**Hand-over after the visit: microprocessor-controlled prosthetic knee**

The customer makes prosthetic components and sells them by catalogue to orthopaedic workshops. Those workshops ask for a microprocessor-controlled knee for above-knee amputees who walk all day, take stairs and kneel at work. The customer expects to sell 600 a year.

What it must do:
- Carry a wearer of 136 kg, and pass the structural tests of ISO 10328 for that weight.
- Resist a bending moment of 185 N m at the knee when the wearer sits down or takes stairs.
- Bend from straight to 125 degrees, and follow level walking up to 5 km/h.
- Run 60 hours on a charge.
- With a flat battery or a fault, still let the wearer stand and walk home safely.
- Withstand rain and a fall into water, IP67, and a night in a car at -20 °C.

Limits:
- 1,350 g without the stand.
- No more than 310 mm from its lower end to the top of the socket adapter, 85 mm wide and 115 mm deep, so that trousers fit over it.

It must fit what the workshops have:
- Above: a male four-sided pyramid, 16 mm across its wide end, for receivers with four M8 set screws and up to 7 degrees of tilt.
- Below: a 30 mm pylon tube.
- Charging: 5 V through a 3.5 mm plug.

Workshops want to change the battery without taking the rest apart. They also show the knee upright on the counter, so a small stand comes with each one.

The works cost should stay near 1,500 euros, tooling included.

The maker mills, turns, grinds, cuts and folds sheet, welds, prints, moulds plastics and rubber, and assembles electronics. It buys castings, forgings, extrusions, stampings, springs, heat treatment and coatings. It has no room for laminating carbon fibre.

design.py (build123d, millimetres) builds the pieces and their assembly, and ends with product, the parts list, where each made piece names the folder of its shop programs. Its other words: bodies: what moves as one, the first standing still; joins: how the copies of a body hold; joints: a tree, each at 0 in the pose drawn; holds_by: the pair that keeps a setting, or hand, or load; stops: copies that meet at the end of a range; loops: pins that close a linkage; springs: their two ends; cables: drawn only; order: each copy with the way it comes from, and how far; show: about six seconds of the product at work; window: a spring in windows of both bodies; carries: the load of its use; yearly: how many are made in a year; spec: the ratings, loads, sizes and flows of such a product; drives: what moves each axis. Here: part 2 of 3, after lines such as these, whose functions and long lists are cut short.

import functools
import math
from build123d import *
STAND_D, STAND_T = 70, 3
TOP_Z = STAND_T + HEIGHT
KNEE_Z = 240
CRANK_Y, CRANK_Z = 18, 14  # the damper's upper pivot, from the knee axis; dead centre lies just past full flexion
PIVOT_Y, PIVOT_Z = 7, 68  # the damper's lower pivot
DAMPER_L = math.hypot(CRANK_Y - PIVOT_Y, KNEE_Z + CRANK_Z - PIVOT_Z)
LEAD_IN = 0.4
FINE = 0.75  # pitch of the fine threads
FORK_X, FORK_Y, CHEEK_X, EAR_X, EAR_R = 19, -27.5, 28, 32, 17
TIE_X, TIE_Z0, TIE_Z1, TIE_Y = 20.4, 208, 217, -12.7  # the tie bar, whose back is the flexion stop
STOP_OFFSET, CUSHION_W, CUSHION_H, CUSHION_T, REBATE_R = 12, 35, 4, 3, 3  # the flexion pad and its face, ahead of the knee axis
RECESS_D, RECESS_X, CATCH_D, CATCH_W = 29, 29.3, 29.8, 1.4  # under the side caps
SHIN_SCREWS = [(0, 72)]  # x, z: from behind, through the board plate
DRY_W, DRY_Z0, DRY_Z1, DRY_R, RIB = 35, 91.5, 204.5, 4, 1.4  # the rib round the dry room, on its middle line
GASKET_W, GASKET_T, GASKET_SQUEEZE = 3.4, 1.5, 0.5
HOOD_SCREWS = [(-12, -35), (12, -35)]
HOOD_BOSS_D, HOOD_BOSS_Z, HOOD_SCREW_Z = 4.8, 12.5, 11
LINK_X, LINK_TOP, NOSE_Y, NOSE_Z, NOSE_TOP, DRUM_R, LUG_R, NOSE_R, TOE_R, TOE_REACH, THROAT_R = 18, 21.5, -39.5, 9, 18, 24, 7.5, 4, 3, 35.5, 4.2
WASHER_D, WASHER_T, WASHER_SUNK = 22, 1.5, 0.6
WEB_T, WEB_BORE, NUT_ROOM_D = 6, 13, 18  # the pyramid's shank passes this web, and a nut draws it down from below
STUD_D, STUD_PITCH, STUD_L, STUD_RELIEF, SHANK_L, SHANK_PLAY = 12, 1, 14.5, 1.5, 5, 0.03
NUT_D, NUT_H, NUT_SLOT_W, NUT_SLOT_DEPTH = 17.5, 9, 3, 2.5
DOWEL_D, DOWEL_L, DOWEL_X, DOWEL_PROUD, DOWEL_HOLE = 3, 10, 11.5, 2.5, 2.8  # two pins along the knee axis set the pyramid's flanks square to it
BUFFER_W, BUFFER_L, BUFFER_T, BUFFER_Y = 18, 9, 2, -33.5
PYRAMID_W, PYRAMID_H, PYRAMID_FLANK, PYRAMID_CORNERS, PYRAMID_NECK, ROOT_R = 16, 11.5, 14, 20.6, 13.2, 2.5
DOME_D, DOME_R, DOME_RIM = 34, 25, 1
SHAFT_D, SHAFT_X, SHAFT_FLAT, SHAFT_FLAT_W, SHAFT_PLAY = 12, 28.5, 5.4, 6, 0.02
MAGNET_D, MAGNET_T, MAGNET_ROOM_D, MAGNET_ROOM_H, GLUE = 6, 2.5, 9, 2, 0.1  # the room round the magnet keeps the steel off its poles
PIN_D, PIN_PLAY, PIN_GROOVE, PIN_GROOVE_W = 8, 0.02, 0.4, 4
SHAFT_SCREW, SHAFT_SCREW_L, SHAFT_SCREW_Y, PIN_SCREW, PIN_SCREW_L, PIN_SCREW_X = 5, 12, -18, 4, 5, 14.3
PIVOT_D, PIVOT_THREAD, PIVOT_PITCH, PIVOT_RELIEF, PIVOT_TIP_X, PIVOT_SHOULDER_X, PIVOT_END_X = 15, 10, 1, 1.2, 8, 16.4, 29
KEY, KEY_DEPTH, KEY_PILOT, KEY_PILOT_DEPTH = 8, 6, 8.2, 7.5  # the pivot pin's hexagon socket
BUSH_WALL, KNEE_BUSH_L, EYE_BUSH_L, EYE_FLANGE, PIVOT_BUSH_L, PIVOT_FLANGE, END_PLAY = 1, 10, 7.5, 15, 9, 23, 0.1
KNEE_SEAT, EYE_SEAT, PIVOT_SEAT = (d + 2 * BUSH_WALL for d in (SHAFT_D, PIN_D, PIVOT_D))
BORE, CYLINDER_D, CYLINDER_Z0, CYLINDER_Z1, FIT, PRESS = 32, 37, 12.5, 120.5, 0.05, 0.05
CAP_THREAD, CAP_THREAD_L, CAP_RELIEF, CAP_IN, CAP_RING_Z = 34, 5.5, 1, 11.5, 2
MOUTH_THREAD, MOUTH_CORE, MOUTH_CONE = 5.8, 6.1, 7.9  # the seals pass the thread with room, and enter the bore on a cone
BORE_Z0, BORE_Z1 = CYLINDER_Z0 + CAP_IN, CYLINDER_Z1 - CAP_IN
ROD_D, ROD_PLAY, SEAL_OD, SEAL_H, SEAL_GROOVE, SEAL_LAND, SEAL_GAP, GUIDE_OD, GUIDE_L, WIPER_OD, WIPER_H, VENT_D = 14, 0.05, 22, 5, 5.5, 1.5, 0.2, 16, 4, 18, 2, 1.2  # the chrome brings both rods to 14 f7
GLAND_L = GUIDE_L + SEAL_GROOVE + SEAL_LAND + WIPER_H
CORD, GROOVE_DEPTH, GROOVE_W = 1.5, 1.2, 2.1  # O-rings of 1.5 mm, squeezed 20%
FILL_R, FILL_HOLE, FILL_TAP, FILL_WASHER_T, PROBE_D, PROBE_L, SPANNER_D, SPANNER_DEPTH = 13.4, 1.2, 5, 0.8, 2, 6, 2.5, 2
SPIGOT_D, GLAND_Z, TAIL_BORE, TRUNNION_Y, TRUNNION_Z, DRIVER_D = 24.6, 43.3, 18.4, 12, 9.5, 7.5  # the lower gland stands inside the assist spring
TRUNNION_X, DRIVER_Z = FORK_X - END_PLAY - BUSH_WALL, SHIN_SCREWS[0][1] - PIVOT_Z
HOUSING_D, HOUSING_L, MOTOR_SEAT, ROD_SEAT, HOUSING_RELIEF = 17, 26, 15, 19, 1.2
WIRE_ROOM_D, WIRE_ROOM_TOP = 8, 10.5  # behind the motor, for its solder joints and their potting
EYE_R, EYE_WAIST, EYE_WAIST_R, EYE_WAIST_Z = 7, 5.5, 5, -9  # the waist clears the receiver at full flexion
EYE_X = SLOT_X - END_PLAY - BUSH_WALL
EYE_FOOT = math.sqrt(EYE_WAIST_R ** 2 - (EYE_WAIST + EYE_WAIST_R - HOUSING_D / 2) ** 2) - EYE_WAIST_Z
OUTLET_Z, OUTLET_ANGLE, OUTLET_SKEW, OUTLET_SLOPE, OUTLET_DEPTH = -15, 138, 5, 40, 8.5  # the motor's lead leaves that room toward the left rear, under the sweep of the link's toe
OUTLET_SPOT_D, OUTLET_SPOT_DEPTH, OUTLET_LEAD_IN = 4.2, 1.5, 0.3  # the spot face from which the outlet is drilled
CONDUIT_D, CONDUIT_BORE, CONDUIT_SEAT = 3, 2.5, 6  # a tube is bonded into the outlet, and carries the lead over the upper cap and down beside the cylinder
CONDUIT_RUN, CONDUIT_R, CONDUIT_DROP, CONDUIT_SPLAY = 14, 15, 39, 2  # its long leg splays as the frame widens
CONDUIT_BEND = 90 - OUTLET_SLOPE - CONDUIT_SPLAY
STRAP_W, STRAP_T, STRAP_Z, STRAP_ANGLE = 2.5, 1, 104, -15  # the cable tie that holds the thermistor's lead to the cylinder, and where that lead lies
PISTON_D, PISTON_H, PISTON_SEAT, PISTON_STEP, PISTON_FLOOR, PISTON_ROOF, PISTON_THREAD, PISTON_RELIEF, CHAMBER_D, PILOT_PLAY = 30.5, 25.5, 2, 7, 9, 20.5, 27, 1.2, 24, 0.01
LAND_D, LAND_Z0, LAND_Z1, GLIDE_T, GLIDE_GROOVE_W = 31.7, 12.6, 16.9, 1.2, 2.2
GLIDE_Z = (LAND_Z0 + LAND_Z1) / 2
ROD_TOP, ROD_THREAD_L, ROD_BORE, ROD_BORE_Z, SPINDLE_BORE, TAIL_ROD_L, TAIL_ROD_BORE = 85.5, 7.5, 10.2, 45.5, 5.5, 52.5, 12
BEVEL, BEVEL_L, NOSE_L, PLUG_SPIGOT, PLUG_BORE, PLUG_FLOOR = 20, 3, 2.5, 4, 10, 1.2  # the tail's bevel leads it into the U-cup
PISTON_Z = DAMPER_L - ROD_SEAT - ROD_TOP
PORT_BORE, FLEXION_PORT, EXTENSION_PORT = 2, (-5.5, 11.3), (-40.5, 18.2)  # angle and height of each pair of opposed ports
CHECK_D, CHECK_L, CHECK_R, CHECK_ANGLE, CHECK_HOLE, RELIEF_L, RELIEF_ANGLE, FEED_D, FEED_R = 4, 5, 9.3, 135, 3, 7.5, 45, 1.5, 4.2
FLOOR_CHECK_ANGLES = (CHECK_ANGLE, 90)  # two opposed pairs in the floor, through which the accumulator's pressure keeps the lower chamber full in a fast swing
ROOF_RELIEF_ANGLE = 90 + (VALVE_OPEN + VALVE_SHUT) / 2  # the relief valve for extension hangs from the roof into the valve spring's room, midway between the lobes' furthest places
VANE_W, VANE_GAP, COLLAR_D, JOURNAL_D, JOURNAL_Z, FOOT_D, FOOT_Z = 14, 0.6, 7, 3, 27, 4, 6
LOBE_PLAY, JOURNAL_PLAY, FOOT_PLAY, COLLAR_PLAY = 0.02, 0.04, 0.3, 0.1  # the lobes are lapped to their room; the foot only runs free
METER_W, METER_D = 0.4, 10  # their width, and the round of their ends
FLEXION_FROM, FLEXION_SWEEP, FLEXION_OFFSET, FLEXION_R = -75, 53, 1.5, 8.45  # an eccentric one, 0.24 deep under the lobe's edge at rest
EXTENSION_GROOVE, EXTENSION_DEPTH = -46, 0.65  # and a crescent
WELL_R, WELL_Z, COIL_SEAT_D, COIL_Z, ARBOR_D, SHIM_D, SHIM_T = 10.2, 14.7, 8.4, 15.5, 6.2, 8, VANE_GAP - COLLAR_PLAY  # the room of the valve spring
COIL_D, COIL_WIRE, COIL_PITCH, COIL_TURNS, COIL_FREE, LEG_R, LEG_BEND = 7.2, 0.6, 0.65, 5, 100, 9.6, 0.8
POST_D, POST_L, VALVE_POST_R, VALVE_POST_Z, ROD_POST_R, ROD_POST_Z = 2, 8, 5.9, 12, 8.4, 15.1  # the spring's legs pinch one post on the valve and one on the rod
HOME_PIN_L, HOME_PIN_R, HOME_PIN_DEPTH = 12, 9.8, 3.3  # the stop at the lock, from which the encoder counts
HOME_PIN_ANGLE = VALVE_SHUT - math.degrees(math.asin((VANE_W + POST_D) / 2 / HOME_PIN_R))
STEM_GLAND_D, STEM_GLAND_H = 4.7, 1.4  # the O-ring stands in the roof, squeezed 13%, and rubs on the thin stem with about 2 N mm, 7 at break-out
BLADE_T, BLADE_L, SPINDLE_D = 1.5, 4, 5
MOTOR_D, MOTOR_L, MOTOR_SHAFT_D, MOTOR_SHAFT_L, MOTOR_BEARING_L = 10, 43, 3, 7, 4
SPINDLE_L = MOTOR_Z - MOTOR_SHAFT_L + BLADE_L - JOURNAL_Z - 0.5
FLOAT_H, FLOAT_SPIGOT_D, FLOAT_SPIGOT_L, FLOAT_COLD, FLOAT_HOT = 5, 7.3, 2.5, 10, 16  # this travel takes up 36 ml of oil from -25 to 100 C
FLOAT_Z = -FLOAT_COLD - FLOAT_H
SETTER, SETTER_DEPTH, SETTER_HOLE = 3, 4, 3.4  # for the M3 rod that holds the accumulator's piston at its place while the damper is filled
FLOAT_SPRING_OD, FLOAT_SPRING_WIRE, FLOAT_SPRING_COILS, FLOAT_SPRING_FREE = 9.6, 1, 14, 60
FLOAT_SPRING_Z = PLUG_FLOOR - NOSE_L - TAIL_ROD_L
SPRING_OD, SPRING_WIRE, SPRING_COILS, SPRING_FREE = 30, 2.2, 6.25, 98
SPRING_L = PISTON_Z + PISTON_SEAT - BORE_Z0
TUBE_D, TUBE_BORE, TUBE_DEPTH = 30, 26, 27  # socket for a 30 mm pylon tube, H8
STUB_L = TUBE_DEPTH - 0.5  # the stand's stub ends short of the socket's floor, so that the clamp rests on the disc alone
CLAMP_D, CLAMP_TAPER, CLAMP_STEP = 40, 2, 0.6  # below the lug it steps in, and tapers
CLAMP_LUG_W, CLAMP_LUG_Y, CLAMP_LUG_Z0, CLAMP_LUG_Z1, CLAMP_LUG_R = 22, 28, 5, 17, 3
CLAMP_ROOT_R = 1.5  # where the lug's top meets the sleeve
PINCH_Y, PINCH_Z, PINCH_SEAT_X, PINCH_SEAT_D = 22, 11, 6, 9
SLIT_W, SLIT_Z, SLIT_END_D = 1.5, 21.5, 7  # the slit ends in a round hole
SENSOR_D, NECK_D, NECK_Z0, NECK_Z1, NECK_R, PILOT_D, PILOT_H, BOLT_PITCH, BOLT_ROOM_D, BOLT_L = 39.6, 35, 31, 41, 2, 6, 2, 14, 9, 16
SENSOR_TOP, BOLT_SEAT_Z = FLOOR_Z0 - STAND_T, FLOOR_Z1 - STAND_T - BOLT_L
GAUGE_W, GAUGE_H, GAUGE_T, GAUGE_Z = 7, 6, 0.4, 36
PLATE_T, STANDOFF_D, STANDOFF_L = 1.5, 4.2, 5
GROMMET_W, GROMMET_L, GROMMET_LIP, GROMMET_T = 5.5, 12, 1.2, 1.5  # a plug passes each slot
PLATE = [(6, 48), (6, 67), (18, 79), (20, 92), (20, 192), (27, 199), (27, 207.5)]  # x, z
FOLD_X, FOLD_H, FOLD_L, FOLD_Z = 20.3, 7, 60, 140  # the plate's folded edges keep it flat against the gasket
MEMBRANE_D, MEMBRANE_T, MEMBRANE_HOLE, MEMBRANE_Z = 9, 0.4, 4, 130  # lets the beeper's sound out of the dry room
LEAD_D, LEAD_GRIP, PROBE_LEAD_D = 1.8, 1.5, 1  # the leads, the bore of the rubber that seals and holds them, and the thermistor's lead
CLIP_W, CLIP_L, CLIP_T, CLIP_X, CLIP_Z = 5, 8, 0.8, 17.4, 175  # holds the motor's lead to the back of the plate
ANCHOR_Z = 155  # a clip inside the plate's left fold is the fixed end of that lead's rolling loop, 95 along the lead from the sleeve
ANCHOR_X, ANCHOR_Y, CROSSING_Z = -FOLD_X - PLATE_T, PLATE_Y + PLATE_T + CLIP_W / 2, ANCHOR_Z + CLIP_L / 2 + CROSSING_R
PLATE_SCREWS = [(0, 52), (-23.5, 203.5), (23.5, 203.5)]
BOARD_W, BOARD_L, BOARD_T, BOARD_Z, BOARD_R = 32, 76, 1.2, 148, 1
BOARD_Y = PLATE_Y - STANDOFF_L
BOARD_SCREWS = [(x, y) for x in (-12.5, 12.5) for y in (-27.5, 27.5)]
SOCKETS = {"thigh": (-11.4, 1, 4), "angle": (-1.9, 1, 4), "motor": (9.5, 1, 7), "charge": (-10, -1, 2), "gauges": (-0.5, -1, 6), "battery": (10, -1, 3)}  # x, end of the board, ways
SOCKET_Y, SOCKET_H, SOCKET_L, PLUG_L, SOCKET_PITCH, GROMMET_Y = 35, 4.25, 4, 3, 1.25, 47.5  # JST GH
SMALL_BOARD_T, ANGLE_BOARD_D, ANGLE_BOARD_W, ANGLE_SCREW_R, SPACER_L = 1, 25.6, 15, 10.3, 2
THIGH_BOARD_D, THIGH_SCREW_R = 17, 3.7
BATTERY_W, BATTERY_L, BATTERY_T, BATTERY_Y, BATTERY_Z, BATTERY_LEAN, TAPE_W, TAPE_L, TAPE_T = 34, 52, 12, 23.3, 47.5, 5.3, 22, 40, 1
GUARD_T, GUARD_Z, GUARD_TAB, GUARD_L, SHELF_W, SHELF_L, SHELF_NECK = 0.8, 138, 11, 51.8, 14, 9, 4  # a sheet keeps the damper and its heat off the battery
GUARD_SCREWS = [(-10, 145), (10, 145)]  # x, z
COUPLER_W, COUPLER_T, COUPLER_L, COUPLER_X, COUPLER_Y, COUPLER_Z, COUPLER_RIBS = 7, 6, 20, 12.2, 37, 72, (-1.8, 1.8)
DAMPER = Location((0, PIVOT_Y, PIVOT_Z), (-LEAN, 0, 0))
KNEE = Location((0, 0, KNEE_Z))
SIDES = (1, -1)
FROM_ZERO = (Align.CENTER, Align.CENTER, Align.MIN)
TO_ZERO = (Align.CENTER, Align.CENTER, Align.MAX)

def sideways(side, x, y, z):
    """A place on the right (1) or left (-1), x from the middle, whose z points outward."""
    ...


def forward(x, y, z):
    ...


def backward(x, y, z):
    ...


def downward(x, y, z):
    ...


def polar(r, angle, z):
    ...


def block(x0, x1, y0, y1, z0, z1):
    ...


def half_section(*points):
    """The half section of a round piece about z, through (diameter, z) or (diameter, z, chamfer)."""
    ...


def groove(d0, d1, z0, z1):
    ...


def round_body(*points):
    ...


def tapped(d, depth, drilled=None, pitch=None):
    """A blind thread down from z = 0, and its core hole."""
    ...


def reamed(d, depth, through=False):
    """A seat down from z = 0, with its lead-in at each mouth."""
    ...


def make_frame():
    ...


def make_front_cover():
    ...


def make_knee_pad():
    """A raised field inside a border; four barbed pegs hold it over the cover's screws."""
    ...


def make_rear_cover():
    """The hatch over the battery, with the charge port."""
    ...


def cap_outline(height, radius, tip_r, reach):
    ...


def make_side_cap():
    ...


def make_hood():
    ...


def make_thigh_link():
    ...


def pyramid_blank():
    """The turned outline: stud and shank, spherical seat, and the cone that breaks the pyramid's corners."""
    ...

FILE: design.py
def make_pyramid():
    top = TOP_Z - KNEE_Z - LINK_TOP
    foot = (PYRAMID_W / 2 - PYRAMID_H * math.tan(math.radians(PYRAMID_FLANK)), top - PYRAMID_H)
    with BuildPart() as pyramid:
        revolve(pyramid_blank())
        revolve(groove(STUD_D - 1.4, STUD_D, -SHANK_L - STUD_RELIEF, -SHANK_L), mode=Mode.SUBTRACT)
        with Locations(*[downward(side * DOWEL_X, 0, 0) for side in SIDES]):
            Hole(DOWEL_D / 2, DOWEL_HOLE)
        with BuildSketch(Plane.XZ, Plane.YZ) as flanks:  # each runs into a round root
            Polygon(foot, (DOME_D, foot[1]), (DOME_D, top), (PYRAMID_W / 2, top), align=None)
            fillet(flanks.vertices().sort_by(Axis.X)[0], ROOT_R)
            mirror(about=Plane.YZ)
        extrude(amount=DOME_D, both=True, mode=Mode.SUBTRACT)
    return pyramid.part


def make_pyramid_nut():
    """A pin key tightens it to 60 N m, which clamps the pyramid's seat with about 30 kN."""
    with BuildPart() as nut:
        revolve(half_section((STUD_D, 0), (NUT_D, 0, 0.3), (NUT_D, NUT_H, LEAD_IN), (STUD_D, NUT_H)))
        with Locations((0, 0, NUT_H)):
            with PolarLocations(0, 2, angular_range=180):
                Box(NUT_D, NUT_SLOT_W, NUT_SLOT_DEPTH, align=TO_ZERO, mode=Mode.SUBTRACT)
    return nut.part


def make_knee_shaft():
    """The angle magnet sits in its right end, the thigh board on its left."""
    d = SHAFT_D - SHAFT_PLAY
    with BuildPart() as shaft:
        revolve(half_section((0, -SHAFT_X), (d, -SHAFT_X, LEAD_IN), (d, SHAFT_X, 0.8), (MAGNET_ROOM_D, SHAFT_X), (MAGNET_ROOM_D, SHAFT_X - MAGNET_ROOM_H), (MAGNET_D + GLUE, SHAFT_X - MAGNET_ROOM_H),
                             (MAGNET_D + GLUE, SHAFT_X - MAGNET_T), (0, SHAFT_X - MAGNET_T)))
        add(block(-SHAFT_D, -SHAFT_FLAT, -SHAFT_D, SHAFT_D, -SHAFT_FLAT_W / 2, SHAFT_FLAT_W / 2), mode=Mode.SUBTRACT)
        with Locations(*[downward(side * THIGH_SCREW_R, 0, -SHAFT_X) for side in SIDES]):
            add(tapped(2, 4), mode=Mode.SUBTRACT)
    return shaft.part


def make_ring(bore, d, thickness):
    with BuildPart() as ring:
        with BuildSketch():
            Circle(d / 2)
            Circle(bore / 2, mode=Mode.SUBTRACT)
        extrude(amount=thickness)
    return ring.part


def make_thrust_washer():
    return make_ring(SHAFT_D + 0.3, WASHER_D, WASHER_T)


def make_pad(width, length, thickness):
    with BuildPart() as pad:
        with BuildSketch():
            RectangleRounded(width, length, 1.5)
        extrude(amount=thickness)
    return pad.part


def make_extension_pad():
    return make_pad(BUFFER_W, BUFFER_L, BUFFER_T)


def make_flexion_pad():
    return make_pad(CUSHION_W, CUSHION_H, CUSHION_T)


def make_upper_pin():
    d = PIN_D - PIN_PLAY
    with BuildPart() as pin:
        revolve(half_section((0, -LINK_X), (d, -LINK_X, 0.6), (d, LINK_X, 0.6), (0, LINK_X)))
        revolve(groove(PIN_D - 2 * PIN_GROOVE, PIN_D, PIN_SCREW_X - PIN_GROOVE_W / 2, PIN_SCREW_X + PIN_GROOVE_W / 2), mode=Mode.SUBTRACT)
    return pin.part


def make_pivot_pin():
    """A shoulder screw whose journal turns in the frame's bush. Tightened to 30 N m, it clamps its shoulder into the lower cap with 17 kN, which holds 45 N m before it lifts; the damper asks 32."""
    d = PIVOT_D - PIN_PLAY
    with BuildPart() as pin:
        revolve(half_section((0, PIVOT_TIP_X), (PIVOT_THREAD, PIVOT_TIP_X, 0.6), (PIVOT_THREAD, PIVOT_SHOULDER_X), (d, PIVOT_SHOULDER_X, 0.3), (d, PIVOT_END_X, 1), (0, PIVOT_END_X)))
        revolve(groove(PIVOT_THREAD - 1.3, PIVOT_THREAD, PIVOT_SHOULDER_X - PIVOT_RELIEF, PIVOT_SHOULDER_X), mode=Mode.SUBTRACT)
        with Locations((0, 0, PIVOT_END_X)):
            Hole(KEY_PILOT / 2, KEY_PILOT_DEPTH)
        with BuildSketch(Plane.XY.offset(PIVOT_END_X)):
            RegularPolygon(KEY / 2, 6, major_radius=False)
        extrude(amount=-KEY_DEPTH, mode=Mode.SUBTRACT)
    return pin.part


def make_cylinder():
    core = CAP_THREAD - FINE
    mouth = [(CYLINDER_D, 0, LEAD_IN), (CAP_THREAD, 0), (CAP_THREAD, MOUTH_THREAD), (core, MOUTH_THREAD), (core, MOUTH_CORE), (BORE, MOUTH_CONE)]
    with BuildPart() as cylinder:
        revolve(half_section(*[(d, CYLINDER_Z0 + z, *more) for d, z, *more in reversed(mouth)], *[(d, CYLINDER_Z1 - z, *more) for d, z, *more in mouth]))
    return cylinder.part


def o_ring_groove(bore, z):
    return groove(bore - 2 * GROOVE_DEPTH, bore, z - GROOVE_W / 2, z + GROOVE_W / 2)


def stopper(length):
    """A cap's outside from its face at z = 0: the O-ring's spigot, the thread, and the flange."""
    with BuildPart() as cap:
        revolve(half_section((0, 0), (BORE - FIT, 0, 0.3), (BORE - FIT, CAP_IN - CAP_THREAD_L), (CAP_THREAD, CAP_IN - CAP_THREAD_L, 0.5), (CAP_THREAD, CAP_IN), (CYLINDER_D, CAP_IN),
                             (CYLINDER_D, length, LEAD_IN), (0, length)))
        revolve(o_ring_groove(BORE, CAP_RING_Z), mode=Mode.SUBTRACT)
        revolve(groove(CAP_THREAD - 1.1, CAP_THREAD, CAP_IN - CAP_RELIEF, CAP_IN), mode=Mode.SUBTRACT)
    return cap.part


def gland():
    """A rod's way from the oil side at z = 0: the retainer's seat, the open groove of the U-cup, and the wiper's seat."""
    heel, neck = GUIDE_L + SEAL_GROOVE, ROD_D + 2 * SEAL_GAP
    return round_body((0, 0), (SEAL_OD + 0.6, 0), (SEAL_OD, 0.8), (SEAL_OD, heel), (neck, heel), (neck, heel + SEAL_LAND), (WIPER_OD, heel + SEAL_LAND), (WIPER_OD, GLAND_L), (0, GLAND_L))


def make_upper_cap():
    """It carries the fill screw and the oil's thermistor."""
    with BuildPart() as cap:
        add(stopper(GLAND_L))
        add(gland(), mode=Mode.SUBTRACT)
        with Locations((-FILL_R, 0, GLAND_L)):
            add(tapped(3, FILL_TAP, FILL_TAP + 1), mode=Mode.SUBTRACT)
            Hole(FILL_HOLE / 2)
        with Locations((FILL_R, 0, GLAND_L)):
            Hole((PROBE_D + GLUE) / 2, PROBE_L)
        with Locations(*[(0, side * FILL_R, GLAND_L) for side in SIDES]):
            Hole(SPANNER_D / 2, SPANNER_DEPTH)
    return cap.part


def make_lower_cap():
    """Cap and trunnion in one: the pins are piloted and screwed into its flats, and the tail rod runs out through its open bore."""
    with BuildPart() as cap:
        with Locations(downward(0, 0, BORE_Z0)):
            add(stopper(BORE_Z0 + TRUNNION_Z))
        revolve(half_section((0, BORE_Z0), (SPIGOT_D, BORE_Z0), (SPIGOT_D, GLAND_Z, LEAD_IN), (0, GLAND_Z)))
        with Locations(downward(0, 0, GLAND_Z)):
            add(gland(), mode=Mode.SUBTRACT)
        revolve(half_section((0, -TRUNNION_Z), (TAIL_BORE, -TRUNNION_Z), (TAIL_BORE, GLAND_Z - GLAND_L - 0.6), (WIPER_OD, GLAND_Z - GLAND_L), (0, GLAND_Z - GLAND_L)), mode=Mode.SUBTRACT)
        with PolarLocations(0, 2):
            add([block(TRUNNION_X, CYLINDER_D, -CYLINDER_D, CYLINDER_D, -TRUNNION_Z, CYLINDER_Z0), block(-CYLINDER_D, CYLINDER_D, TRUNNION_Y, CYLINDER_D, -TRUNNION_Z, TRUNNION_Z)], mode=Mode.SUBTRACT)
        with Locations(*[sideways(side, TRUNNION_X, 0, 0) for side in SIDES]):
            CounterBoreHole(PIVOT_THREAD / 2, PIVOT_D / 2, TRUNNION_X - PIVOT_SHOULDER_X, TRUNNION_X)
        with Locations(backward(0, TRUNNION_Y, DRIVER_Z)):  # the way to the front cover's lower screw
            Hole(DRIVER_D / 2, 2 * TRUNNION_Y)
    return cap.part


def make_seal_retainer():
    """It closes the U-cup's groove and holds the rod guide; a hole lets the pressure through to the lips."""
    with BuildPart() as retainer:
        revolve(half_section((GUIDE_OD, 0, 0.3), (SEAL_OD + PRESS, 0), (SEAL_OD + PRESS, GUIDE_L, 0.3), (GUIDE_OD, GUIDE_L)))
        with Locations(((GUIDE_OD + SEAL_OD) / 4, 0, GUIDE_L)):
            Hole(VENT_D / 2)
    return retainer.part


def flexion_way():
    """The middle line of the flexion groove's round: an eccentric arc, so that the groove deepens slowly from its tip to the port."""
    return polar(-FLEXION_OFFSET, FLEXION_FROM, 0) * Edge.make_circle(FLEXION_R, end_angle=FLEXION_SWEEP)


def make_piston_rod():
    """The hollow rod with the piston, in which the valve turns."""
    d = ROD_D - ROD_PLAY
    with BuildPart() as rod:
        revolve(half_section((PISTON_THREAD, PISTON_SEAT), (PISTON_D, PISTON_SEAT), (PISTON_D, LAND_Z0), (LAND_D, LAND_Z0), (LAND_D, LAND_Z1), (PISTON_D, LAND_Z1), (PISTON_D, PISTON_H, LEAD_IN), (d, PISTON_H),
                             (d, ROD_TOP, 0.45), (ROD_BORE, ROD_TOP, 0.2), (ROD_BORE, ROD_BORE_Z), (SPINDLE_BORE, ROD_BORE_Z), (SPINDLE_BORE, JOURNAL_Z - 0.5), (JOURNAL_D, JOURNAL_Z - 0.5),
                             (JOURNAL_D, PISTON_ROOF + STEM_GLAND_H), (STEM_GLAND_D, PISTON_ROOF + STEM_GLAND_H), (STEM_GLAND_D, PISTON_ROOF, 0.3), (CHAMBER_D, PISTON_ROOF),
                             (CHAMBER_D, PISTON_STEP, 0.2), (PISTON_THREAD, PISTON_STEP)))
        revolve(groove(BORE - 2 * (GLIDE_T + GROOVE_DEPTH), BORE, GLIDE_Z - GLIDE_GROOVE_W / 2, GLIDE_Z + GLIDE_GROOVE_W / 2), mode=Mode.SUBTRACT)
        for r, angle, depth in ((HOME_PIN_R, HOME_PIN_ANGLE, HOME_PIN_DEPTH), (ROD_POST_R, 0, ROD_POST_Z + POST_L - PISTON_ROOF)):
            with Locations(polar(r, angle, 0) * downward(0, 0, PISTON_ROOF)):
                Hole(POST_D / 2, depth)
        for angle, z in (FLEXION_PORT, EXTENSION_PORT):
            with PolarLocations(0, 2, angle):
                with Locations(sideways(1, PISTON_D / 2, 0, z)):
                    Hole(PORT_BORE / 2, PISTON_D - CHAMBER_D)
        for turn in (0, 180):
            with BuildSketch(Plane.XY.offset(FLEXION_PORT[1])):
                SlotArc(Rot(0, 0, turn) * flexion_way(), METER_D)
            extrude(amount=METER_W / 2, both=True, mode=Mode.SUBTRACT)
            with Locations(polar((CHAMBER_D - METER_D) / 2 + EXTENSION_DEPTH, EXTENSION_GROOVE + turn, EXTENSION_PORT[1])):
                Cylinder(METER_D / 2, METER_W, mode=Mode.SUBTRACT)
        with Locations((0, 0, PISTON_H)):
            with PolarLocations(CHECK_R, 2, CHECK_ANGLE):
                Hole(CHECK_D / 2, CHECK_L)
            with PolarLocations(CHECK_R, 1, ROOF_RELIEF_ANGLE):
                Hole(CHECK_D / 2, CHECK_L)
            with PolarLocations(CHAMBER_D / 2, 2, CHECK_ANGLE - 90):
                Hole(SPANNER_D / 2, SPANNER_DEPTH)
    return rod.part


def bevelled(z):
    """The tail's diameter at z, on its bevel."""
    return ROD_D - ROD_PLAY - 2 * (BEVEL_L - NOSE_L - TAIL_ROD_L - z) * math.tan(math.radians(BEVEL))


def make_tail_rod():
    """The piston's floor with the second rod, whose bore is the accumulator. A ground pilot centres it in the valve's chamber."""
    d, pilot = ROD_D - ROD_PLAY, CHAMBER_D - PILOT_PLAY
    with BuildPart() as rod:
        revolve(half_section((TAIL_ROD_BORE, -TAIL_ROD_L, 0.35), (bevelled(-TAIL_ROD_L), -TAIL_ROD_L), (d, BEVEL_L - NOSE_L - TAIL_ROD_L), (d, 0), (SPIGOT_D, 0, LEAD_IN), (SPIGOT_D, PISTON_SEAT),
                             (PISTON_THREAD, PISTON_SEAT), (PISTON_THREAD, PISTON_STEP, 0.45), (pilot, PISTON_STEP), (pilot, PISTON_FLOOR, 0.2), (FOOT_D, PISTON_FLOOR, 0.3), (FOOT_D, 0), (TAIL_ROD_BORE, 0)))
        for count, angle, length in (*((2, angle, CHECK_L) for angle in FLOOR_CHECK_ANGLES), (1, RELIEF_ANGLE, RELIEF_L)):  # the pressure seats each valve on its shoulder
            with PolarLocations(CHECK_R, count, angle):
                with Locations(downward(0, 0, 0)):
                    CounterBoreHole(CHECK_HOLE / 2, CHECK_D / 2, length, PISTON_FLOOR)
        with Locations(*[downward(side * CHECK_R, 0, 0) for side in SIDES]):
            Hole(SPANNER_D / 2, SPANNER_DEPTH)
        with Locations(polar(FEED_R, CHECK_ANGLE, PISTON_FLOOR)):
            Hole(FEED_D / 2, PISTON_FLOOR)
    return rod.part

def make_tail_plug():
    """It seats the accumulator's spring and ends the tail's bevel. The setting rod passes its floor; afterwards a membrane covers the hole and vents the dry side."""
    spigot, end = TAIL_ROD_BORE - FIT, -TAIL_ROD_L - NOSE_L
    with BuildPart() as plug:
        revolve(half_section((SETTER_HOLE, end), (bevelled(end), end), (bevelled(-TAIL_ROD_L), -TAIL_ROD_L), (spigot, -TAIL_ROD_L), (spigot, PLUG_SPIGOT - TAIL_ROD_L, 0.3), (PLUG_BORE, PLUG_SPIGOT - TAIL_ROD_L),
                             (PLUG_BORE, FLOAT_SPRING_Z), (SETTER_HOLE, FLOAT_SPRING_Z)))
    return plug.part


def vane_outline():
    with BuildSketch() as outline:
        Rectangle(CHAMBER_D + 2, VANE_W)
    return outline.sketch


def make_valve():
    """Two opposed lobes cover two opposed ports and their grooves, so that the pressure on them cancels, in force and in torque."""
    d, journal, foot = CHAMBER_D - LOBE_PLAY, JOURNAL_D - JOURNAL_PLAY, FOOT_D - FOOT_PLAY
    z0, z1, end = PISTON_FLOOR + VANE_GAP, PISTON_ROOF - VANE_GAP, JOURNAL_Z + BLADE_L
    with BuildPart() as valve:
        revolve(half_section((0, FOOT_Z), (foot, FOOT_Z, 0.3), (foot, PISTON_FLOOR + COLLAR_PLAY), (COLLAR_D, PISTON_FLOOR + COLLAR_PLAY), (COLLAR_D, z0), (d, z0), (d, z1), (2 * WELL_R, z1), (2 * WELL_R, WELL_Z),
                             (COIL_SEAT_D, WELL_Z), (COIL_SEAT_D, COIL_Z), (ARBOR_D, COIL_Z), (ARBOR_D, z1), (journal, z1), (journal, end, 0.3), (0, end)))
        extrude(vane_outline(), amount=end, mode=Mode.INTERSECT)
        with Locations((VALVE_POST_R, 0, WELL_Z)):
            Hole(POST_D / 2, WELL_Z - VALVE_POST_Z)
        with Locations(*[(0, side * (BLADE_T - FIT + JOURNAL_D) / 2, JOURNAL_Z) for side in SIDES]):
            Box(JOURNAL_D, JOURNAL_D, BLADE_L, align=FROM_ZERO, mode=Mode.SUBTRACT)
    return valve.part


LEG_Y = (POST_D + COIL_WIRE) / 2
LEG_TURN = math.degrees(math.asin((LEG_Y - LEG_BEND) / (COIL_D / 2 + LEG_BEND)))
LEG_X = (COIL_D / 2 + LEG_BEND) * math.cos(math.radians(LEG_TURN))
LEGS = [(-1, COIL_Z + COIL_WIRE / 2), (1, COIL_Z + COIL_WIRE / 2 + COIL_PITCH * (COIL_TURNS + LEG_TURN / 180))]  # side, height


def make_valve_spring():
    """Either way it is wound tighter: 20 to 27 N mm bring the valve back to rest against 5 of seal and gearhead, 10 from standstill, and take up the drive's backlash."""
    with BuildPart() as spring:
        revolve(groove(COIL_D - COIL_WIRE, COIL_D + COIL_WIRE, COIL_Z, LEGS[1][1] + COIL_WIRE / 2))
        for side, z in LEGS:
            with BuildLine() as leg:
                Line((LEG_R, side * LEG_Y, z), (LEG_X, side * LEG_Y, z))
                TangentArc((LEG_X, side * LEG_Y, z), polar(COIL_D / 2, side * LEG_TURN, z).position, tangent=(-1, 0, 0))
            with BuildSketch(Plane(sideways(1, LEG_R, side * LEG_Y, z))):
                Circle(COIL_WIRE / 2 - 0.01)
            sweep(path=leg.wire())
    return spring.part


def make_valve_shaft():
    with BuildPart() as shaft:
        revolve(half_section((0, 0), (SPINDLE_D, 0, 0.3), (SPINDLE_D, SPINDLE_L, 0.3), (0, SPINDLE_L)))
        with Locations((0, 0, 0), (0, 0, SPINDLE_L)):
            Box(SPINDLE_D, BLADE_T, 2 * BLADE_L, mode=Mode.SUBTRACT)
    return shaft.part


def make_accumulator_piston():
    d = TAIL_ROD_BORE - FIT
    with BuildPart() as piston:
        revolve(half_section((0, -FLOAT_SPIGOT_L), (FLOAT_SPIGOT_D, -FLOAT_SPIGOT_L, LEAD_IN), (FLOAT_SPIGOT_D, 0), (d, 0, 0.2), (d, FLOAT_H, LEAD_IN), (0, FLOAT_H)))
        revolve(o_ring_groove(TAIL_ROD_BORE, FLOAT_H / 2), mode=Mode.SUBTRACT)
        with Locations(downward(0, 0, -FLOAT_SPIGOT_L)):
            add(tapped(SETTER, SETTER_DEPTH), mode=Mode.SUBTRACT)
    return piston.part


def make_accumulator_spring():
    """It keeps 1.1 to 3.8 bar on the oil."""
    return make_ring(FLOAT_SPRING_OD - 2 * FLOAT_SPRING_WIRE, FLOAT_SPRING_OD, FLOAT_Z - FLOAT_SPRING_Z)


def make_assist_spring():
    """It lies in the oil under the piston, and pushes with 68 to 134 N against about 45 N of seal drag: 1.2 N m at the extension stop, 2.3 at 65 degrees."""
    return make_ring(SPRING_OD - 2 * SPRING_WIRE, SPRING_OD, SPRING_L)


EYE_HOLLOW = Vector(EYE_WAIST + EYE_WAIST_R, -math.sqrt((EYE_R + EYE_WAIST_R) ** 2 - (EYE_WAIST + EYE_WAIST_R) ** 2))
OUTLET = polar(HOUSING_D / 2, OUTLET_ANGLE, OUTLET_Z) * Rot(0, 0, OUTLET_SKEW) * Rot(0, 90 + OUTLET_SLOPE, 0)


def eye_outline():
    touch = EYE_HOLLOW.normalized() * EYE_R
    with BuildSketch(Plane.YZ) as outline:
        with BuildLine():
            RadiusArc((0, EYE_R), touch, EYE_R)
            RadiusArc(touch, (EYE_WAIST, EYE_HOLLOW.Y), -EYE_WAIST_R)
            Line((EYE_WAIST, EYE_HOLLOW.Y), (EYE_WAIST, EYE_WAIST_Z))
            RadiusArc((EYE_WAIST, EYE_WAIST_Z), (HOUSING_D / 2, -EYE_FOOT), -EYE_WAIST_R)
            Line((HOUSING_D / 2, -EYE_FOOT), (0, -EYE_FOOT))
            mirror(about=Plane.YZ)
        make_face()
    return outline.sketch


def make_motor_housing():
    """The damper's eye. The gearmotor is bonded against a shoulder under the wire room, and hangs into the rod, whose end face bears on the step round it."""
    seat = CONDUIT_D + GLUE
    with BuildPart() as housing:
        extrude(eye_outline(), amount=EYE_X, both=True)
        revolve(half_section((0, -HOUSING_L), (HOUSING_D, -HOUSING_L, LEAD_IN), (HOUSING_D, -EYE_FOOT), (0, -EYE_FOOT)))
        revolve(half_section((0, -HOUSING_L), (ROD_D, -HOUSING_L), (ROD_D, -ROD_SEAT), (MOTOR_D + GLUE, -ROD_SEAT), (MOTOR_D + GLUE, -MOTOR_SEAT), (WIRE_ROOM_D, -MOTOR_SEAT),
                             (WIRE_ROOM_D, -WIRE_ROOM_TOP), (0, -WIRE_ROOM_TOP)), mode=Mode.SUBTRACT)
        with Locations(sideways(1, EYE_X, 0, 0)):
            add(reamed(EYE_SEAT, 2 * EYE_X, through=True), mode=Mode.SUBTRACT)
        with Locations(OUTLET):
            add(round_body((0, -OUTLET_DEPTH), (CONDUIT_BORE, -OUTLET_DEPTH), (CONDUIT_BORE, -CONDUIT_SEAT), (seat, -CONDUIT_SEAT), (seat, -OUTLET_SPOT_DEPTH, OUTLET_LEAD_IN),
                           (OUTLET_SPOT_D, -OUTLET_SPOT_DEPTH), (OUTLET_SPOT_D, OUTLET_DEPTH), (0, OUTLET_DEPTH)), mode=Mode.SUBTRACT)
    return housing.part


CONDUIT_KNEE = Pos(CONDUIT_R, 0, CONDUIT_RUN) * Rot(0, CONDUIT_BEND, 0) * Pos(-CONDUIT_R, 0, 0)  # where its long leg starts


def make_lead_conduit():
    """It rides with the rod, so that the motor's lead lies still as far as the loop inside the calf."""
    with BuildPart() as conduit:
        with BuildLine():
            run = Line((0, 0, -CONDUIT_SEAT), (0, 0, CONDUIT_RUN))
            bend = TangentArc(run @ 1, CONDUIT_KNEE.position, tangent=run % 1)
            Line(bend @ 1, bend @ 1 + (bend % 1) * CONDUIT_DROP)
        with BuildSketch(Plane.XY.offset(-CONDUIT_SEAT)):
            Circle(CONDUIT_D / 2)
            Circle(CONDUIT_BORE / 2, mode=Mode.SUBTRACT)
        sweep()
    return conduit.part


def clamp_outline():
    with BuildSketch() as outline:
        Circle(CLAMP_D / 2)
        Rectangle(CLAMP_LUG_W, CLAMP_LUG_Y, align=(Align.CENTER, Align.MIN))
        fillet(outline.vertices().filter_by_position(Axis.Y, 1, CLAMP_LUG_Y), CLAMP_LUG_R)
    return outline.sketch


def make_sensor_clamp():
    """Tube clamp and load sensor in one piece. The sleeve's wall runs on all round into the neck, for a load on the toe pulls at its back. Four gauges stand round the neck."""
    pilot = PILOT_D - 0.03
    with BuildPart() as clamp:
        revolve(half_section((0, 0), (CLAMP_D - 2 * CLAMP_TAPER, 0), (CLAMP_D - 2 * CLAMP_STEP, CLAMP_LUG_Z0), (CLAMP_D, CLAMP_LUG_Z0), (CLAMP_D, NECK_Z0), (NECK_D, NECK_Z0),
                             (NECK_D, NECK_Z1), (SENSOR_D, NECK_Z1), (SENSOR_D, SENSOR_TOP, LEAD_IN), (pilot, SENSOR_TOP), (pilot, SENSOR_TOP + PILOT_H, LEAD_IN), (0, SENSOR_TOP + PILOT_H)))
        fillet(clamp.edges().filter_by(GeomType.CIRCLE).filter_by(lambda edge: math.isclose(2 * edge.radius, NECK_D)), NECK_R)
        with BuildPart():  # the lug is what is left of a turned collar
            revolve(half_section((0, CLAMP_LUG_Z0), (2 * CLAMP_D, CLAMP_LUG_Z0), (2 * CLAMP_D, CLAMP_LUG_Z1), (CLAMP_D, CLAMP_LUG_Z1), (CLAMP_D, SLIT_Z), (0, SLIT_Z)))
            fillet(edges().filter_by(GeomType.CIRCLE).group_by(Axis.Z)[1].sort_by(SortBy.RADIUS)[0], CLAMP_ROOT_R)
            extrude(clamp_outline(), amount=SLIT_Z, mode=Mode.INTERSECT)
        with Locations(downward(0, 0, 0)):
            add(reamed(TUBE_D, TUBE_DEPTH), mode=Mode.SUBTRACT)
            with GridLocations(BOLT_PITCH, BOLT_PITCH, 2, 2):
                CounterBoreHole(5.3 / 2, BOLT_ROOM_D / 2, BOLT_SEAT_Z, SENSOR_TOP)
        add(block(-SLIT_W / 2, SLIT_W / 2, 0, CLAMP_D, 0, SLIT_Z), mode=Mode.SUBTRACT)
        with Locations(backward(0, CLAMP_LUG_Y, SLIT_Z)):
            Hole(SLIT_END_D / 2, CLAMP_LUG_Y)
        with Locations(sideways(1, 0, PINCH_Y, PINCH_Z)):
            add(round_body((0, -CLAMP_D), (5, -CLAMP_D), (5, 0), (5.5, 0), (5.5, PINCH_SEAT_X), (PINCH_SEAT_D, PINCH_SEAT_X), (PINCH_SEAT_D, CLAMP_D), (0, CLAMP_D)), mode=Mode.SUBTRACT)
    return clamp.part


def make_stand():
    d, top = TUBE_D - 0.02, STAND_T + STUB_L
    with BuildPart() as stand:
        revolve(half_section((0, 0), (STAND_D, 0, LEAD_IN), (STAND_D, STAND_T, 0.8), (d, STAND_T), (d, top, 0.6), (TUBE_BORE, top), (TUBE_BORE, STAND_T), (0, STAND_T)))
    return stand.part


def grommet_places():
    return [(x, BOARD_Z + end * GROMMET_Y) for x, end, _ in SOCKETS.values()]


def standoff_places():
    return [(x, BOARD_Z + y) for x, y in BOARD_SCREWS]


def plate_outline(reach):
    """The flat of the board plate, with the two tabs that are folded carried out to reach."""
    with BuildSketch() as flat:
        Polygon(*PLATE, *[(-x, z) for x, z in reversed(PLATE)], align=None)
        fillet(flat.vertices(), PLATE_T)
        with Locations((0, FOLD_Z)):
            Rectangle(2 * reach, FOLD_L)
        for places, d in ((PLATE_SCREWS, 3.4), (SHIN_SCREWS, 3.2), (standoff_places(), STANDOFF_D), ([(0, MEMBRANE_Z)], MEMBRANE_HOLE)):
            with Locations(*places):
                Circle(d / 2, mode=Mode.SUBTRACT)
        with Locations(*grommet_places()):
            SlotOverall(GROMMET_L, GROMMET_W, rotation=90, mode=Mode.SUBTRACT)
    return flat.sketch


def make_board_plate():
    with BuildPart() as plate:
        extrude(plate_outline(FOLD_X), amount=PLATE_T)
        with BuildSketch(Plane.XZ.offset(-FOLD_Z)):  # folded to an inside radius of one thickness
            with Locations((FOLD_X, -PLATE_T)):
                Circle(2 * PLATE_T)
                Circle(PLATE_T, mode=Mode.SUBTRACT)
                Rectangle(2 * PLATE_T, 2 * PLATE_T, align=(Align.MIN, Align.MIN), mode=Mode.INTERSECT)
            with Locations((FOLD_X + PLATE_T, -PLATE_T)):
                Rectangle(PLATE_T, FOLD_H - PLATE_T, align=(Align.MIN, Align.MAX))
            mirror(about=Plane.YZ)
        extrude(amount=FOLD_L / 2, both=True)
    return plate.part


def guard_outline(shelf, end):
    """The battery guard from the front, down to end; from shelf on it is narrow."""
    with BuildSketch() as outline:
        Polygon((BATTERY_W / 2, GUARD_TAB), (BATTERY_W / 2, shelf), (SHELF_W / 2, shelf), (SHELF_W / 2, end), (0, end), (0, GUARD_TAB), align=None)
        mirror(about=Plane.YZ)
        fillet(outline.vertices(), 2 * GUARD_T)
        with Locations(*[(x, z - GUARD_Z) for x, z in GUARD_SCREWS]):
            Circle(3.4 / 2, mode=Mode.SUBTRACT)
    return outline.sketch


def make_battery_guard():
    """It hangs from the bar across the calf, between damper and battery, and its foot is a shelf under the battery."""
    knee, down = Vector(0, GUARD_T / 2), Vector(-1, 0).rotate(Axis.Z, -BATTERY_LEAN)
    foot = knee + down * GUARD_L
    with BuildPart() as guard:
        with BuildSketch(Plane.YZ):
            with BuildLine():
                FilletPolyline(knee + (GUARD_TAB, 0), knee, foot, foot + down.rotate(Axis.Z, 90) * SHELF_L, radius=1.5 * GUARD_T)
            trace(line_width=GUARD_T)
        extrude(amount=BATTERY_W / 2, both=True)
        extrude(guard_outline(foot.X + SHELF_NECK, -2 * GUARD_L), amount=GUARD_L, both=True, mode=Mode.INTERSECT)
        fillet(guard.edges().filter_by(lambda edge: edge.length < 2 * GUARD_T).sort_by(Axis.Z)[:2], 2 * GUARD_T)
    return guard.part


def make_gasket():
    with BuildPart() as gasket:
        with BuildSketch():
            RectangleRounded(DRY_W + GASKET_W, DRY_Z1 - DRY_Z0 + GASKET_W, DRY_R + GASKET_W / 2)
            RectangleRounded(DRY_W - GASKET_W, DRY_Z1 - DRY_Z0 - GASKET_W, DRY_R - GASKET_W / 2, mode=Mode.SUBTRACT)
        extrude(amount=GASKET_T)
    return gasket.part


def make_main_board():
    with BuildPart() as board:
        with BuildSketch():
            RectangleRounded(BOARD_W, BOARD_L, BOARD_R)
            with Locations(*BOARD_SCREWS):
                Circle(2.7 / 2, mode=Mode.SUBTRACT)
        extrude(amount=BOARD_T)
    return board.part


def make_angle_board():
    with BuildPart() as board:
        with BuildSketch():
            Circle(ANGLE_BOARD_D / 2)
            Rectangle(ANGLE_BOARD_D, ANGLE_BOARD_W, mode=Mode.INTERSECT)
            with GridLocations(2 * ANGLE_SCREW_R, 0, 2, 1):
                Circle(2.2 / 2, mode=Mode.SUBTRACT)
        extrude(amount=SMALL_BOARD_T)
    return board.part


def make_thigh_board():
    with BuildPart() as board:
        with BuildSketch():
            Circle(THIGH_BOARD_D / 2)
            with GridLocations(2 * THIGH_SCREW_R, 0, 2, 1):
                Circle(2.2 / 2, mode=Mode.SUBTRACT)
        extrude(amount=SMALL_BOARD_T)
    return board.part


def make_battery_tape():
    with BuildPart() as tape:
        with BuildSketch():
            RectangleRounded(TAPE_W, TAPE_L, 2)
        extrude(amount=TAPE_T)
    return tape.part


# Bought parts
def make_screw(d, length, head_d, head_h, key, crown):
    """A screw with a hexagon socket; without a head it is a set screw."""
    with BuildPart() as screw:
        head = [(d, 0), (head_d, 0), (head_d, head_h, crown)] if head_h else [(d, 0)]
        revolve(half_section((0, -length), (d, -length, 0.12 * d), *head, (0, head_h)))
        with BuildSketch(Plane.XY.offset(head_h)):
            RegularPolygon(key / 2, 6, major_radius=False)
        extrude(amount=-0.55 * (head_h or d), mode=Mode.SUBTRACT)
    return screw.part


def make_pan_screw(d, length, head_d, head_h, point=None):
    with BuildPart() as screw:
        revolve(half_section((0, -length), *([(0.2 * d, -length), (d, point - length)] if point else [(d, -length, 0.12 * d)]), (d, 0), (head_d, 0), (head_d, head_h, head_h / 2), (0, head_h)))
        with Locations((0, 0, head_h)):
            with PolarLocations(0, 2, angular_range=180):
                Box(head_d / 2, d / 5, head_h, mode=Mode.SUBTRACT)
    return screw.part


def make_spring_pin(d, length):
    with BuildPart() as pin:
        revolve(half_section((0.6 * d, -length), (d, -length, 0.1 * d), (d, 0, 0.1 * d), (0.6 * d, 0)))
        Box(0.12 * d, d, length, align=(Align.CENTER, Align.MAX, Align.MAX), mode=Mode.SUBTRACT)
    return pin.part


def make_o_ring(bore, cord):
    with BuildPart() as ring:
        Torus((bore + cord) / 2, cord / 2)
    return ring.part


def make_flanged_bush(bore, length, flange):
    d = bore + 2 * BUSH_WALL
    with BuildPart() as bush:
        revolve(half_section((bore, BUSH_WALL - length), (d, BUSH_WALL - length, 0.3), (d, 0), (flange, 0), (flange, BUSH_WALL), (bore, BUSH_WALL, 0.5)))
    return bush.part


def make_rod_seal():
    middle = (ROD_D + SEAL_OD) / 2
    with BuildPart() as seal:
        revolve(half_section((ROD_D + 0.5, 0), (SEAL_OD - 0.5, 0), (SEAL_OD - 0.4, 2), (SEAL_OD + 0.8, SEAL_H - 0.9), (SEAL_OD - 1, SEAL_H), (middle + 1.6, SEAL_H), (middle, 2.8), (middle - 1.6, SEAL_H),
                             (ROD_D + 1, SEAL_H), (ROD_D - 0.8, SEAL_H - 0.9), (ROD_D + 0.4, 2)))
    return seal.part


def make_wiper():
    with BuildPart() as wiper:
        revolve(half_section((ROD_D + 1.5, 0), (WIPER_OD, 0), (WIPER_OD, WIPER_H), (ROD_D - 0.3, WIPER_H), (ROD_D - 0.3, WIPER_H - 0.6)))
    return wiper.part


def make_ball_valve(length):
    """A ball on its seat; oil passes toward +z."""
    with BuildPart() as valve:
        revolve(half_section((2, 0), (CHECK_D + 0.03, 0, 0.2), (CHECK_D + 0.03, length), (3.2, length), (3.2, 1.6), (2, 1)))
        with Locations((0, 0, 1.8)):
            Sphere(1.35)
    return valve.part


def make_gearmotor():
    """Its face is z = 0; gearhead, motor and encoder stand on it."""
    with BuildPart() as motor:
        revolve(half_section((0, MOTOR_BEARING_L), (MOTOR_SHAFT_D + FIT, MOTOR_BEARING_L), (MOTOR_SHAFT_D + FIT, 0), (MOTOR_D, 0, LEAD_IN), (MOTOR_D, MOTOR_L, LEAD_IN), (0, MOTOR_L)))
        for z in (13, MOTOR_L - 6):
            revolve(groove(MOTOR_D - 0.6, MOTOR_D, z, z + 0.4), mode=Mode.SUBTRACT)
    return motor.part


def make_gearmotor_shaft():
    with BuildPart() as shaft:
        revolve(groove(0, MOTOR_SHAFT_D, -MOTOR_SHAFT_L, MOTOR_BEARING_L))
        with Locations(*[(0, side * (BLADE_T - FIT + MOTOR_SHAFT_D) / 2, -MOTOR_SHAFT_L) for side in SIDES]):
            Box(MOTOR_SHAFT_D, MOTOR_SHAFT_D, BLADE_L + 0.2, align=FROM_ZERO, mode=Mode.SUBTRACT)
    return shaft.part


def make_disc(d, thickness):
    with BuildPart() as disc:
        revolve(half_section((0, 0), (d, 0, 0.15), (d, thickness, 0.15), (0, thickness)))
    return disc.part


def make_gauge():
    with BuildPart() as gauge:
        revolve(groove(NECK_D, NECK_D + 2 * GAUGE_T, -GAUGE_H / 2, GAUGE_H / 2))
        Box(GAUGE_W, NECK_D, GAUGE_H, align=(Align.CENTER, Align.MAX, Align.CENTER), mode=Mode.INTERSECT)
    return gauge.part


def make_battery():
    with BuildPart() as battery:
        Box(BATTERY_W, BATTERY_T, BATTERY_L, align=(Align.CENTER, Align.MIN, Align.CENTER))
        fillet(battery.edges().filter_by(Axis.Z), 4)
        chamfer(battery.faces().filter_by(Axis.Z).edges(), 0.6)
    return battery.part


def make_charge_socket():
    with BuildPart() as socket:
        revolve(half_section((0, -11), (5, -11), (5, -8), (8, -8), (8, 0), (10.2, 0), (10.2, 1.5, 0.5), (3.9, 1.5), (3.9, -7), (1.3, -7), (1.3, 0), (0, 0)))
    return socket.part


def make_socket_nut():
    with BuildPart() as nut:
        with BuildSketch():
            RegularPolygon(10 / 2, 6, major_radius=False)
            Circle(8 / 2, mode=Mode.SUBTRACT)
        extrude(amount=2)
    return nut.part


def make_grommet():
    with BuildPart() as grommet:
        for z, thickness, lip in ((-GROMMET_T, GROMMET_T, GROMMET_LIP), (0, PLATE_T, 0), (PLATE_T, GROMMET_T, GROMMET_LIP)):
            with BuildSketch(Plane.XY.offset(z)):
                SlotOverall(GROMMET_L + 2 * lip, GROMMET_W + 2 * lip, rotation=90)
            extrude(amount=thickness)
        Hole(LEAD_GRIP / 2)
    return grommet.part


def make_cable_tie():
    """Drawn tight round the cylinder and the thermistor's lead, which lies toward -x."""
    with BuildPart() as tie:
        with BuildSketch():
            for grow, mode in ((STRAP_T, Mode.ADD), (0, Mode.SUBTRACT)):
                add(cap_outline(0, CYLINDER_D / 2 + grow, PROBE_LEAD_D / 2 + grow, (CYLINDER_D + PROBE_LEAD_D) / 2), mode=mode)
        extrude(amount=STRAP_W / 2, both=True)
        with Locations((0, -CYLINDER_D / 2 - STRAP_T / 2)):
            Box(5, 3.6, 4.7, align=(Align.CENTER, Align.MAX, Align.CENTER))
    return tie.part


def make_lead_clip():
    with BuildPart() as clip:
        Box(CLIP_W, CLIP_L, CLIP_T, align=FROM_ZERO)
        with BuildSketch(Plane.XZ):
            with Locations((0, CLIP_T + LEAD_D / 2)):
                Circle(LEAD_D / 2 + CLIP_T)
                Circle(LEAD_D / 2, mode=Mode.SUBTRACT)
                Rectangle(LEAD_GRIP - 0.3, LEAD_D, align=(Align.CENTER, Align.MIN), mode=Mode.SUBTRACT)
        extrude(amount=CLIP_L / 4, both=True)
    return clip.part


def make_coupler():
    """A sealed plug in its socket, on the lead."""
    with BuildPart() as coupler:
        Box(COUPLER_W, COUPLER_T, COUPLER_L, align=(Align.CENTER, Align.MAX, Align.CENTER))
        fillet(coupler.edges().filter_by(Axis.Z), 1)
        with Locations((0, -COUPLER_T, 2)):
            Box(3, 1, COUPLER_L / 2, align=(Align.CENTER, Align.MAX, Align.CENTER))
    return coupler.part


def make_connector(ways):
    """A side-entry socket with its keyed, latching plug, which points to +y."""
    width = (ways - 1) * SOCKET_PITCH
    with BuildPart() as connector:
        Box(width + 4.5, SOCKET_L, SOCKET_H, align=FROM_ZERO)
        with Locations((0, SOCKET_L / 2, SOCKET_H / 2)):
            Box(width + 2.5, PLUG_L, SOCKET_H - 1.2, align=(Align.CENTER, Align.MIN, Align.CENTER))
            with Locations((0, 0, SOCKET_H / 2)):
                Box(2.5, PLUG_L - 0.5, 0.6, align=(Align.CENTER, Align.MIN, Align.MAX))
    return connector.part


def sockets(ways):
    return [forward(x, BOARD_Y - BOARD_T, BOARD_Z + end * SOCKET_Y) * Rot(0, 0, 90 - 90 * end) for x, end, n in SOCKETS.values() if n == ways]


PISTON = DAMPER * Pos(0, 0, PISTON_Z)
EYE = DAMPER * Pos(0, 0, DAMPER_L)
UPPER_CAP = DAMPER * Pos(0, 0, BORE_Z1)
GLANDS = [UPPER_CAP, DAMPER * downward(0, 0, GLAND_Z)]
CONDUIT = EYE * OUTLET
ANCHOR = sideways(1, ANCHOR_X, ANCHOR_Y, ANCHOR_Z)
FOOT = Pos(0, 0, STAND_T)
ANGLE_X = RECESS_X + SPACER_L + SMALL_BOARD_T
THIGH_X = SHAFT_X + SPACER_L + SMALL_BOARD_T

if __name__ == "__main__":
    side_cap, washer, pivot_pin, retainer = make_side_cap(), make_thrust_washer(), make_pivot_pin(), make_seal_retainer()
    knee_bush, eye_bush, pivot_bush = make_ring(SHAFT_D, KNEE_SEAT, KNEE_BUSH_L), make_flanged_bush(PIN_D, EYE_BUSH_L, EYE_FLANGE), make_flanged_bush(PIVOT_D, PIVOT_BUSH_L, PIVOT_FLANGE)
    rod_seal, rod_guide, wiper, cap_ring, check_valve, post = make_rod_seal(), make_ring(ROD_D, GUIDE_OD, GUIDE_L), make_wiper(), make_o_ring(29, CORD), make_ball_valve(CHECK_L), make_spring_pin(POST_D, POST_L)
    gauge, grommet, standoff, spacer, connector, coupler = make_gauge(), make_grommet(), make_ring(2.5, STANDOFF_D, STANDOFF_L), make_ring(2.2, 4, SPACER_L), make_connector(4), make_coupler()
    bolt, cover_screw, plate_screw = make_screw(5, BOLT_L, 8.5, 5, 4, 0.4), make_screw(3, 8, 5.7, 1.65, 2, 1.3), make_screw(3, 6, 5.7, 1.65, 2, 1.3)
    dowel, membrane, lead_clip, relief_valve = make_spring_pin(DOWEL_D, DOWEL_L), make_disc(MEMBRANE_D, MEMBRANE_T), make_lead_clip(), make_ball_valve(RELIEF_L)
    board_screw, angle_screw, thigh_screw = make_pan_screw(2.5, 5, 5, 2.1), make_pan_screw(2, 8, 4, 1.6), make_pan_screw(2, 6, 4, 1.6)
    shin_screw, hood_screw = make_pan_screw(2.9, 9.5, 5.5, 2.4, 2.3), make_pan_screw(2.2, 6.5, 4.2, 1.8, 1.8)
    assembly = Compound(children=[
        Location() * make_frame(),  # Frame-1
        Location() * make_front_cover(),  # Front cover-1
        Location() * make_knee_pad(),  # Knee pad-1
        Location() * make_rear_cover(),  # Rear cover-1
        *[sideways(side, EAR_X, 0, KNEE_Z) * side_cap for side in SIDES],  # Side cap
        Location() * make_stand(),  # Stand-1
        FOOT * make_sensor_clamp(),  # Sensor clamp-1
        FOOT * sideways(1, PINCH_SEAT_X, PINCH_Y, PINCH_Z) * make_screw(5, 16, 8.5, 5, 4, 0.4),  # Pinch screw-1
        *[FOOT * Location((0, 0, GAUGE_Z), (0, 0, turn)) * gauge for turn in (0, 90, 180, 270)],  # Strain gauge
        *[FOOT * downward(x * BOLT_PITCH / 2, y * BOLT_PITCH / 2, BOLT_SEAT_Z) * bolt for x in SIDES for y in SIDES],  # Sensor bolt
        Pos(0, BUFFER_Y, KNEE_Z + NOSE_Z - BUFFER_T) * make_extension_pad(),  # Extension pad-1
        forward(0, -STOP_OFFSET, TIE_Z1 - CUSHION_H / 2) * make_flexion_pad(),  # Flexion pad-1
        *[sideways(side, FORK_X + 0.1, 0, KNEE_Z) * knee_bush for side in SIDES],  # Knee bush
        *[sideways(-side, -FORK_X, PIVOT_Y, PIVOT_Z) * pivot_bush for side in SIDES],  # Pivot bush
        KNEE * make_thigh_link(),  # Thigh link-1

        KNEE * Pos(0, 0, LINK_TOP) * make_pyramid(),  # Pyramid-1
        KNEE * downward(0, 0, LINK_TOP - WEB_T) * make_pyramid_nut(),  # Pyramid nut-1
        *[KNEE * Pos(side * DOWEL_X, 0, LINK_TOP + DOWEL_PROUD) * dowel for side in SIDES],  # Pyramid pin
        KNEE * make_hood(),  # Hood-1
        *[KNEE * downward(x, y, HOOD_SCREW_Z) * hood_screw for x, y in HOOD_SCREWS],  # Hood screw
        sideways(1, 0, 0, KNEE_Z) * make_knee_shaft(),  # Knee shaft-1
        sideways(1, SHAFT_X - MAGNET_T, 0, KNEE_Z) * make_disc(MAGNET_D, MAGNET_T),  # Magnet-1
        *[sideways(side, LINK_X - WASHER_SUNK, 0, KNEE_Z) * washer for side in SIDES],  # Thrust washer
        KNEE * forward(0, -SHAFT_FLAT - SHAFT_SCREW_L, 0) * make_screw(SHAFT_SCREW, SHAFT_SCREW_L, 0, 0, 2.5, 0),  # Shaft set screw-1
        KNEE * backward(PIN_SCREW_X, CRANK_Y + PIN_D / 2 - PIN_GROOVE + PIN_SCREW_L, CRANK_Z) * make_screw(PIN_SCREW, PIN_SCREW_L, 0, 0, 2, 0),  # Pin set screw-1
        KNEE * sideways(1, 0, CRANK_Y, CRANK_Z) * make_upper_pin(),  # Upper pin-1
        sideways(-1, SHAFT_X + SPACER_L, 0, KNEE_Z) * make_thigh_board(),  # Thigh board-1
        *[sideways(-1, THIGH_X, side * THIGH_SCREW_R, KNEE_Z) * thigh_screw for side in SIDES],  # Thigh board screw
        *[DAMPER * sideways(side, 0, 0, 0) * pivot_pin for side in SIDES],  # Pivot pin
        DAMPER * make_cylinder(),  # Cylinder-1
        UPPER_CAP * make_upper_cap(),  # Upper cap-1
        DAMPER * make_lower_cap(),  # Lower cap-1
        *[place * retainer for place in GLANDS],  # Seal retainer
        *[place * rod_guide for place in GLANDS],  # Rod guide
        *[place * downward(0, 0, GUIDE_L + SEAL_GROOVE) * rod_seal for place in GLANDS],  # Rod seal
        *[place * Pos(0, 0, GLAND_L - WIPER_H) * wiper for place in GLANDS],  # Wiper
        *[DAMPER * Pos(0, 0, z) * cap_ring for z in (BORE_Z1 + CAP_RING_Z, BORE_Z0 - CAP_RING_Z)],  # Cap O-ring
        UPPER_CAP * Pos(-FILL_R, 0, GLAND_L) * make_ring(3.1, 6, FILL_WASHER_T),  # Sealing ring-1
        UPPER_CAP * Pos(-FILL_R, 0, GLAND_L + FILL_WASHER_T) * make_screw(3, 5, 5.7, 1.65, 2, 1.3),  # Fill screw-1
        UPPER_CAP * Pos(FILL_R, 0, GLAND_L - PROBE_L) * make_disc(PROBE_D, PROBE_L),  # Thermistor-1
        DAMPER * Pos(0, 0, BORE_Z0) * make_assist_spring(),  # Assist spring-1
        PISTON * make_piston_rod(),  # Piston rod-1
        PISTON * make_tail_rod(),  # Tail rod-1
        PISTON * make_tail_plug(),  # Tail plug-1
        PISTON * Pos(0, 0, GLIDE_Z) * make_o_ring(27, CORD),  # Piston O-ring-1
        PISTON * Pos(0, 0, GLIDE_Z - GROOVE_W / 2) * make_ring(BORE - 2 * GLIDE_T, BORE, GROOVE_W),  # Glide ring-1
        *[PISTON * polar(side * CHECK_R, CHECK_ANGLE, PISTON_ROOF) * check_valve for side in SIDES],  # Check valve
        *[PISTON * polar(side * CHECK_R, angle, 0) * downward(0, 0, CHECK_L) * check_valve for angle in FLOOR_CHECK_ANGLES for side in SIDES],  # Check valve
        PISTON * polar(CHECK_R, RELIEF_ANGLE, 0) * relief_valve,  # Relief valve-1
        PISTON * polar(CHECK_R, ROOF_RELIEF_ANGLE, PISTON_H) * downward(0, 0, 0) * relief_valve,  # Relief valve-2
        PISTON * polar(HOME_PIN_R, HOME_PIN_ANGLE, PISTON_ROOF + HOME_PIN_DEPTH) * Rot(0, 0, 90) * make_spring_pin(POST_D, HOME_PIN_L),  # Home pin-1
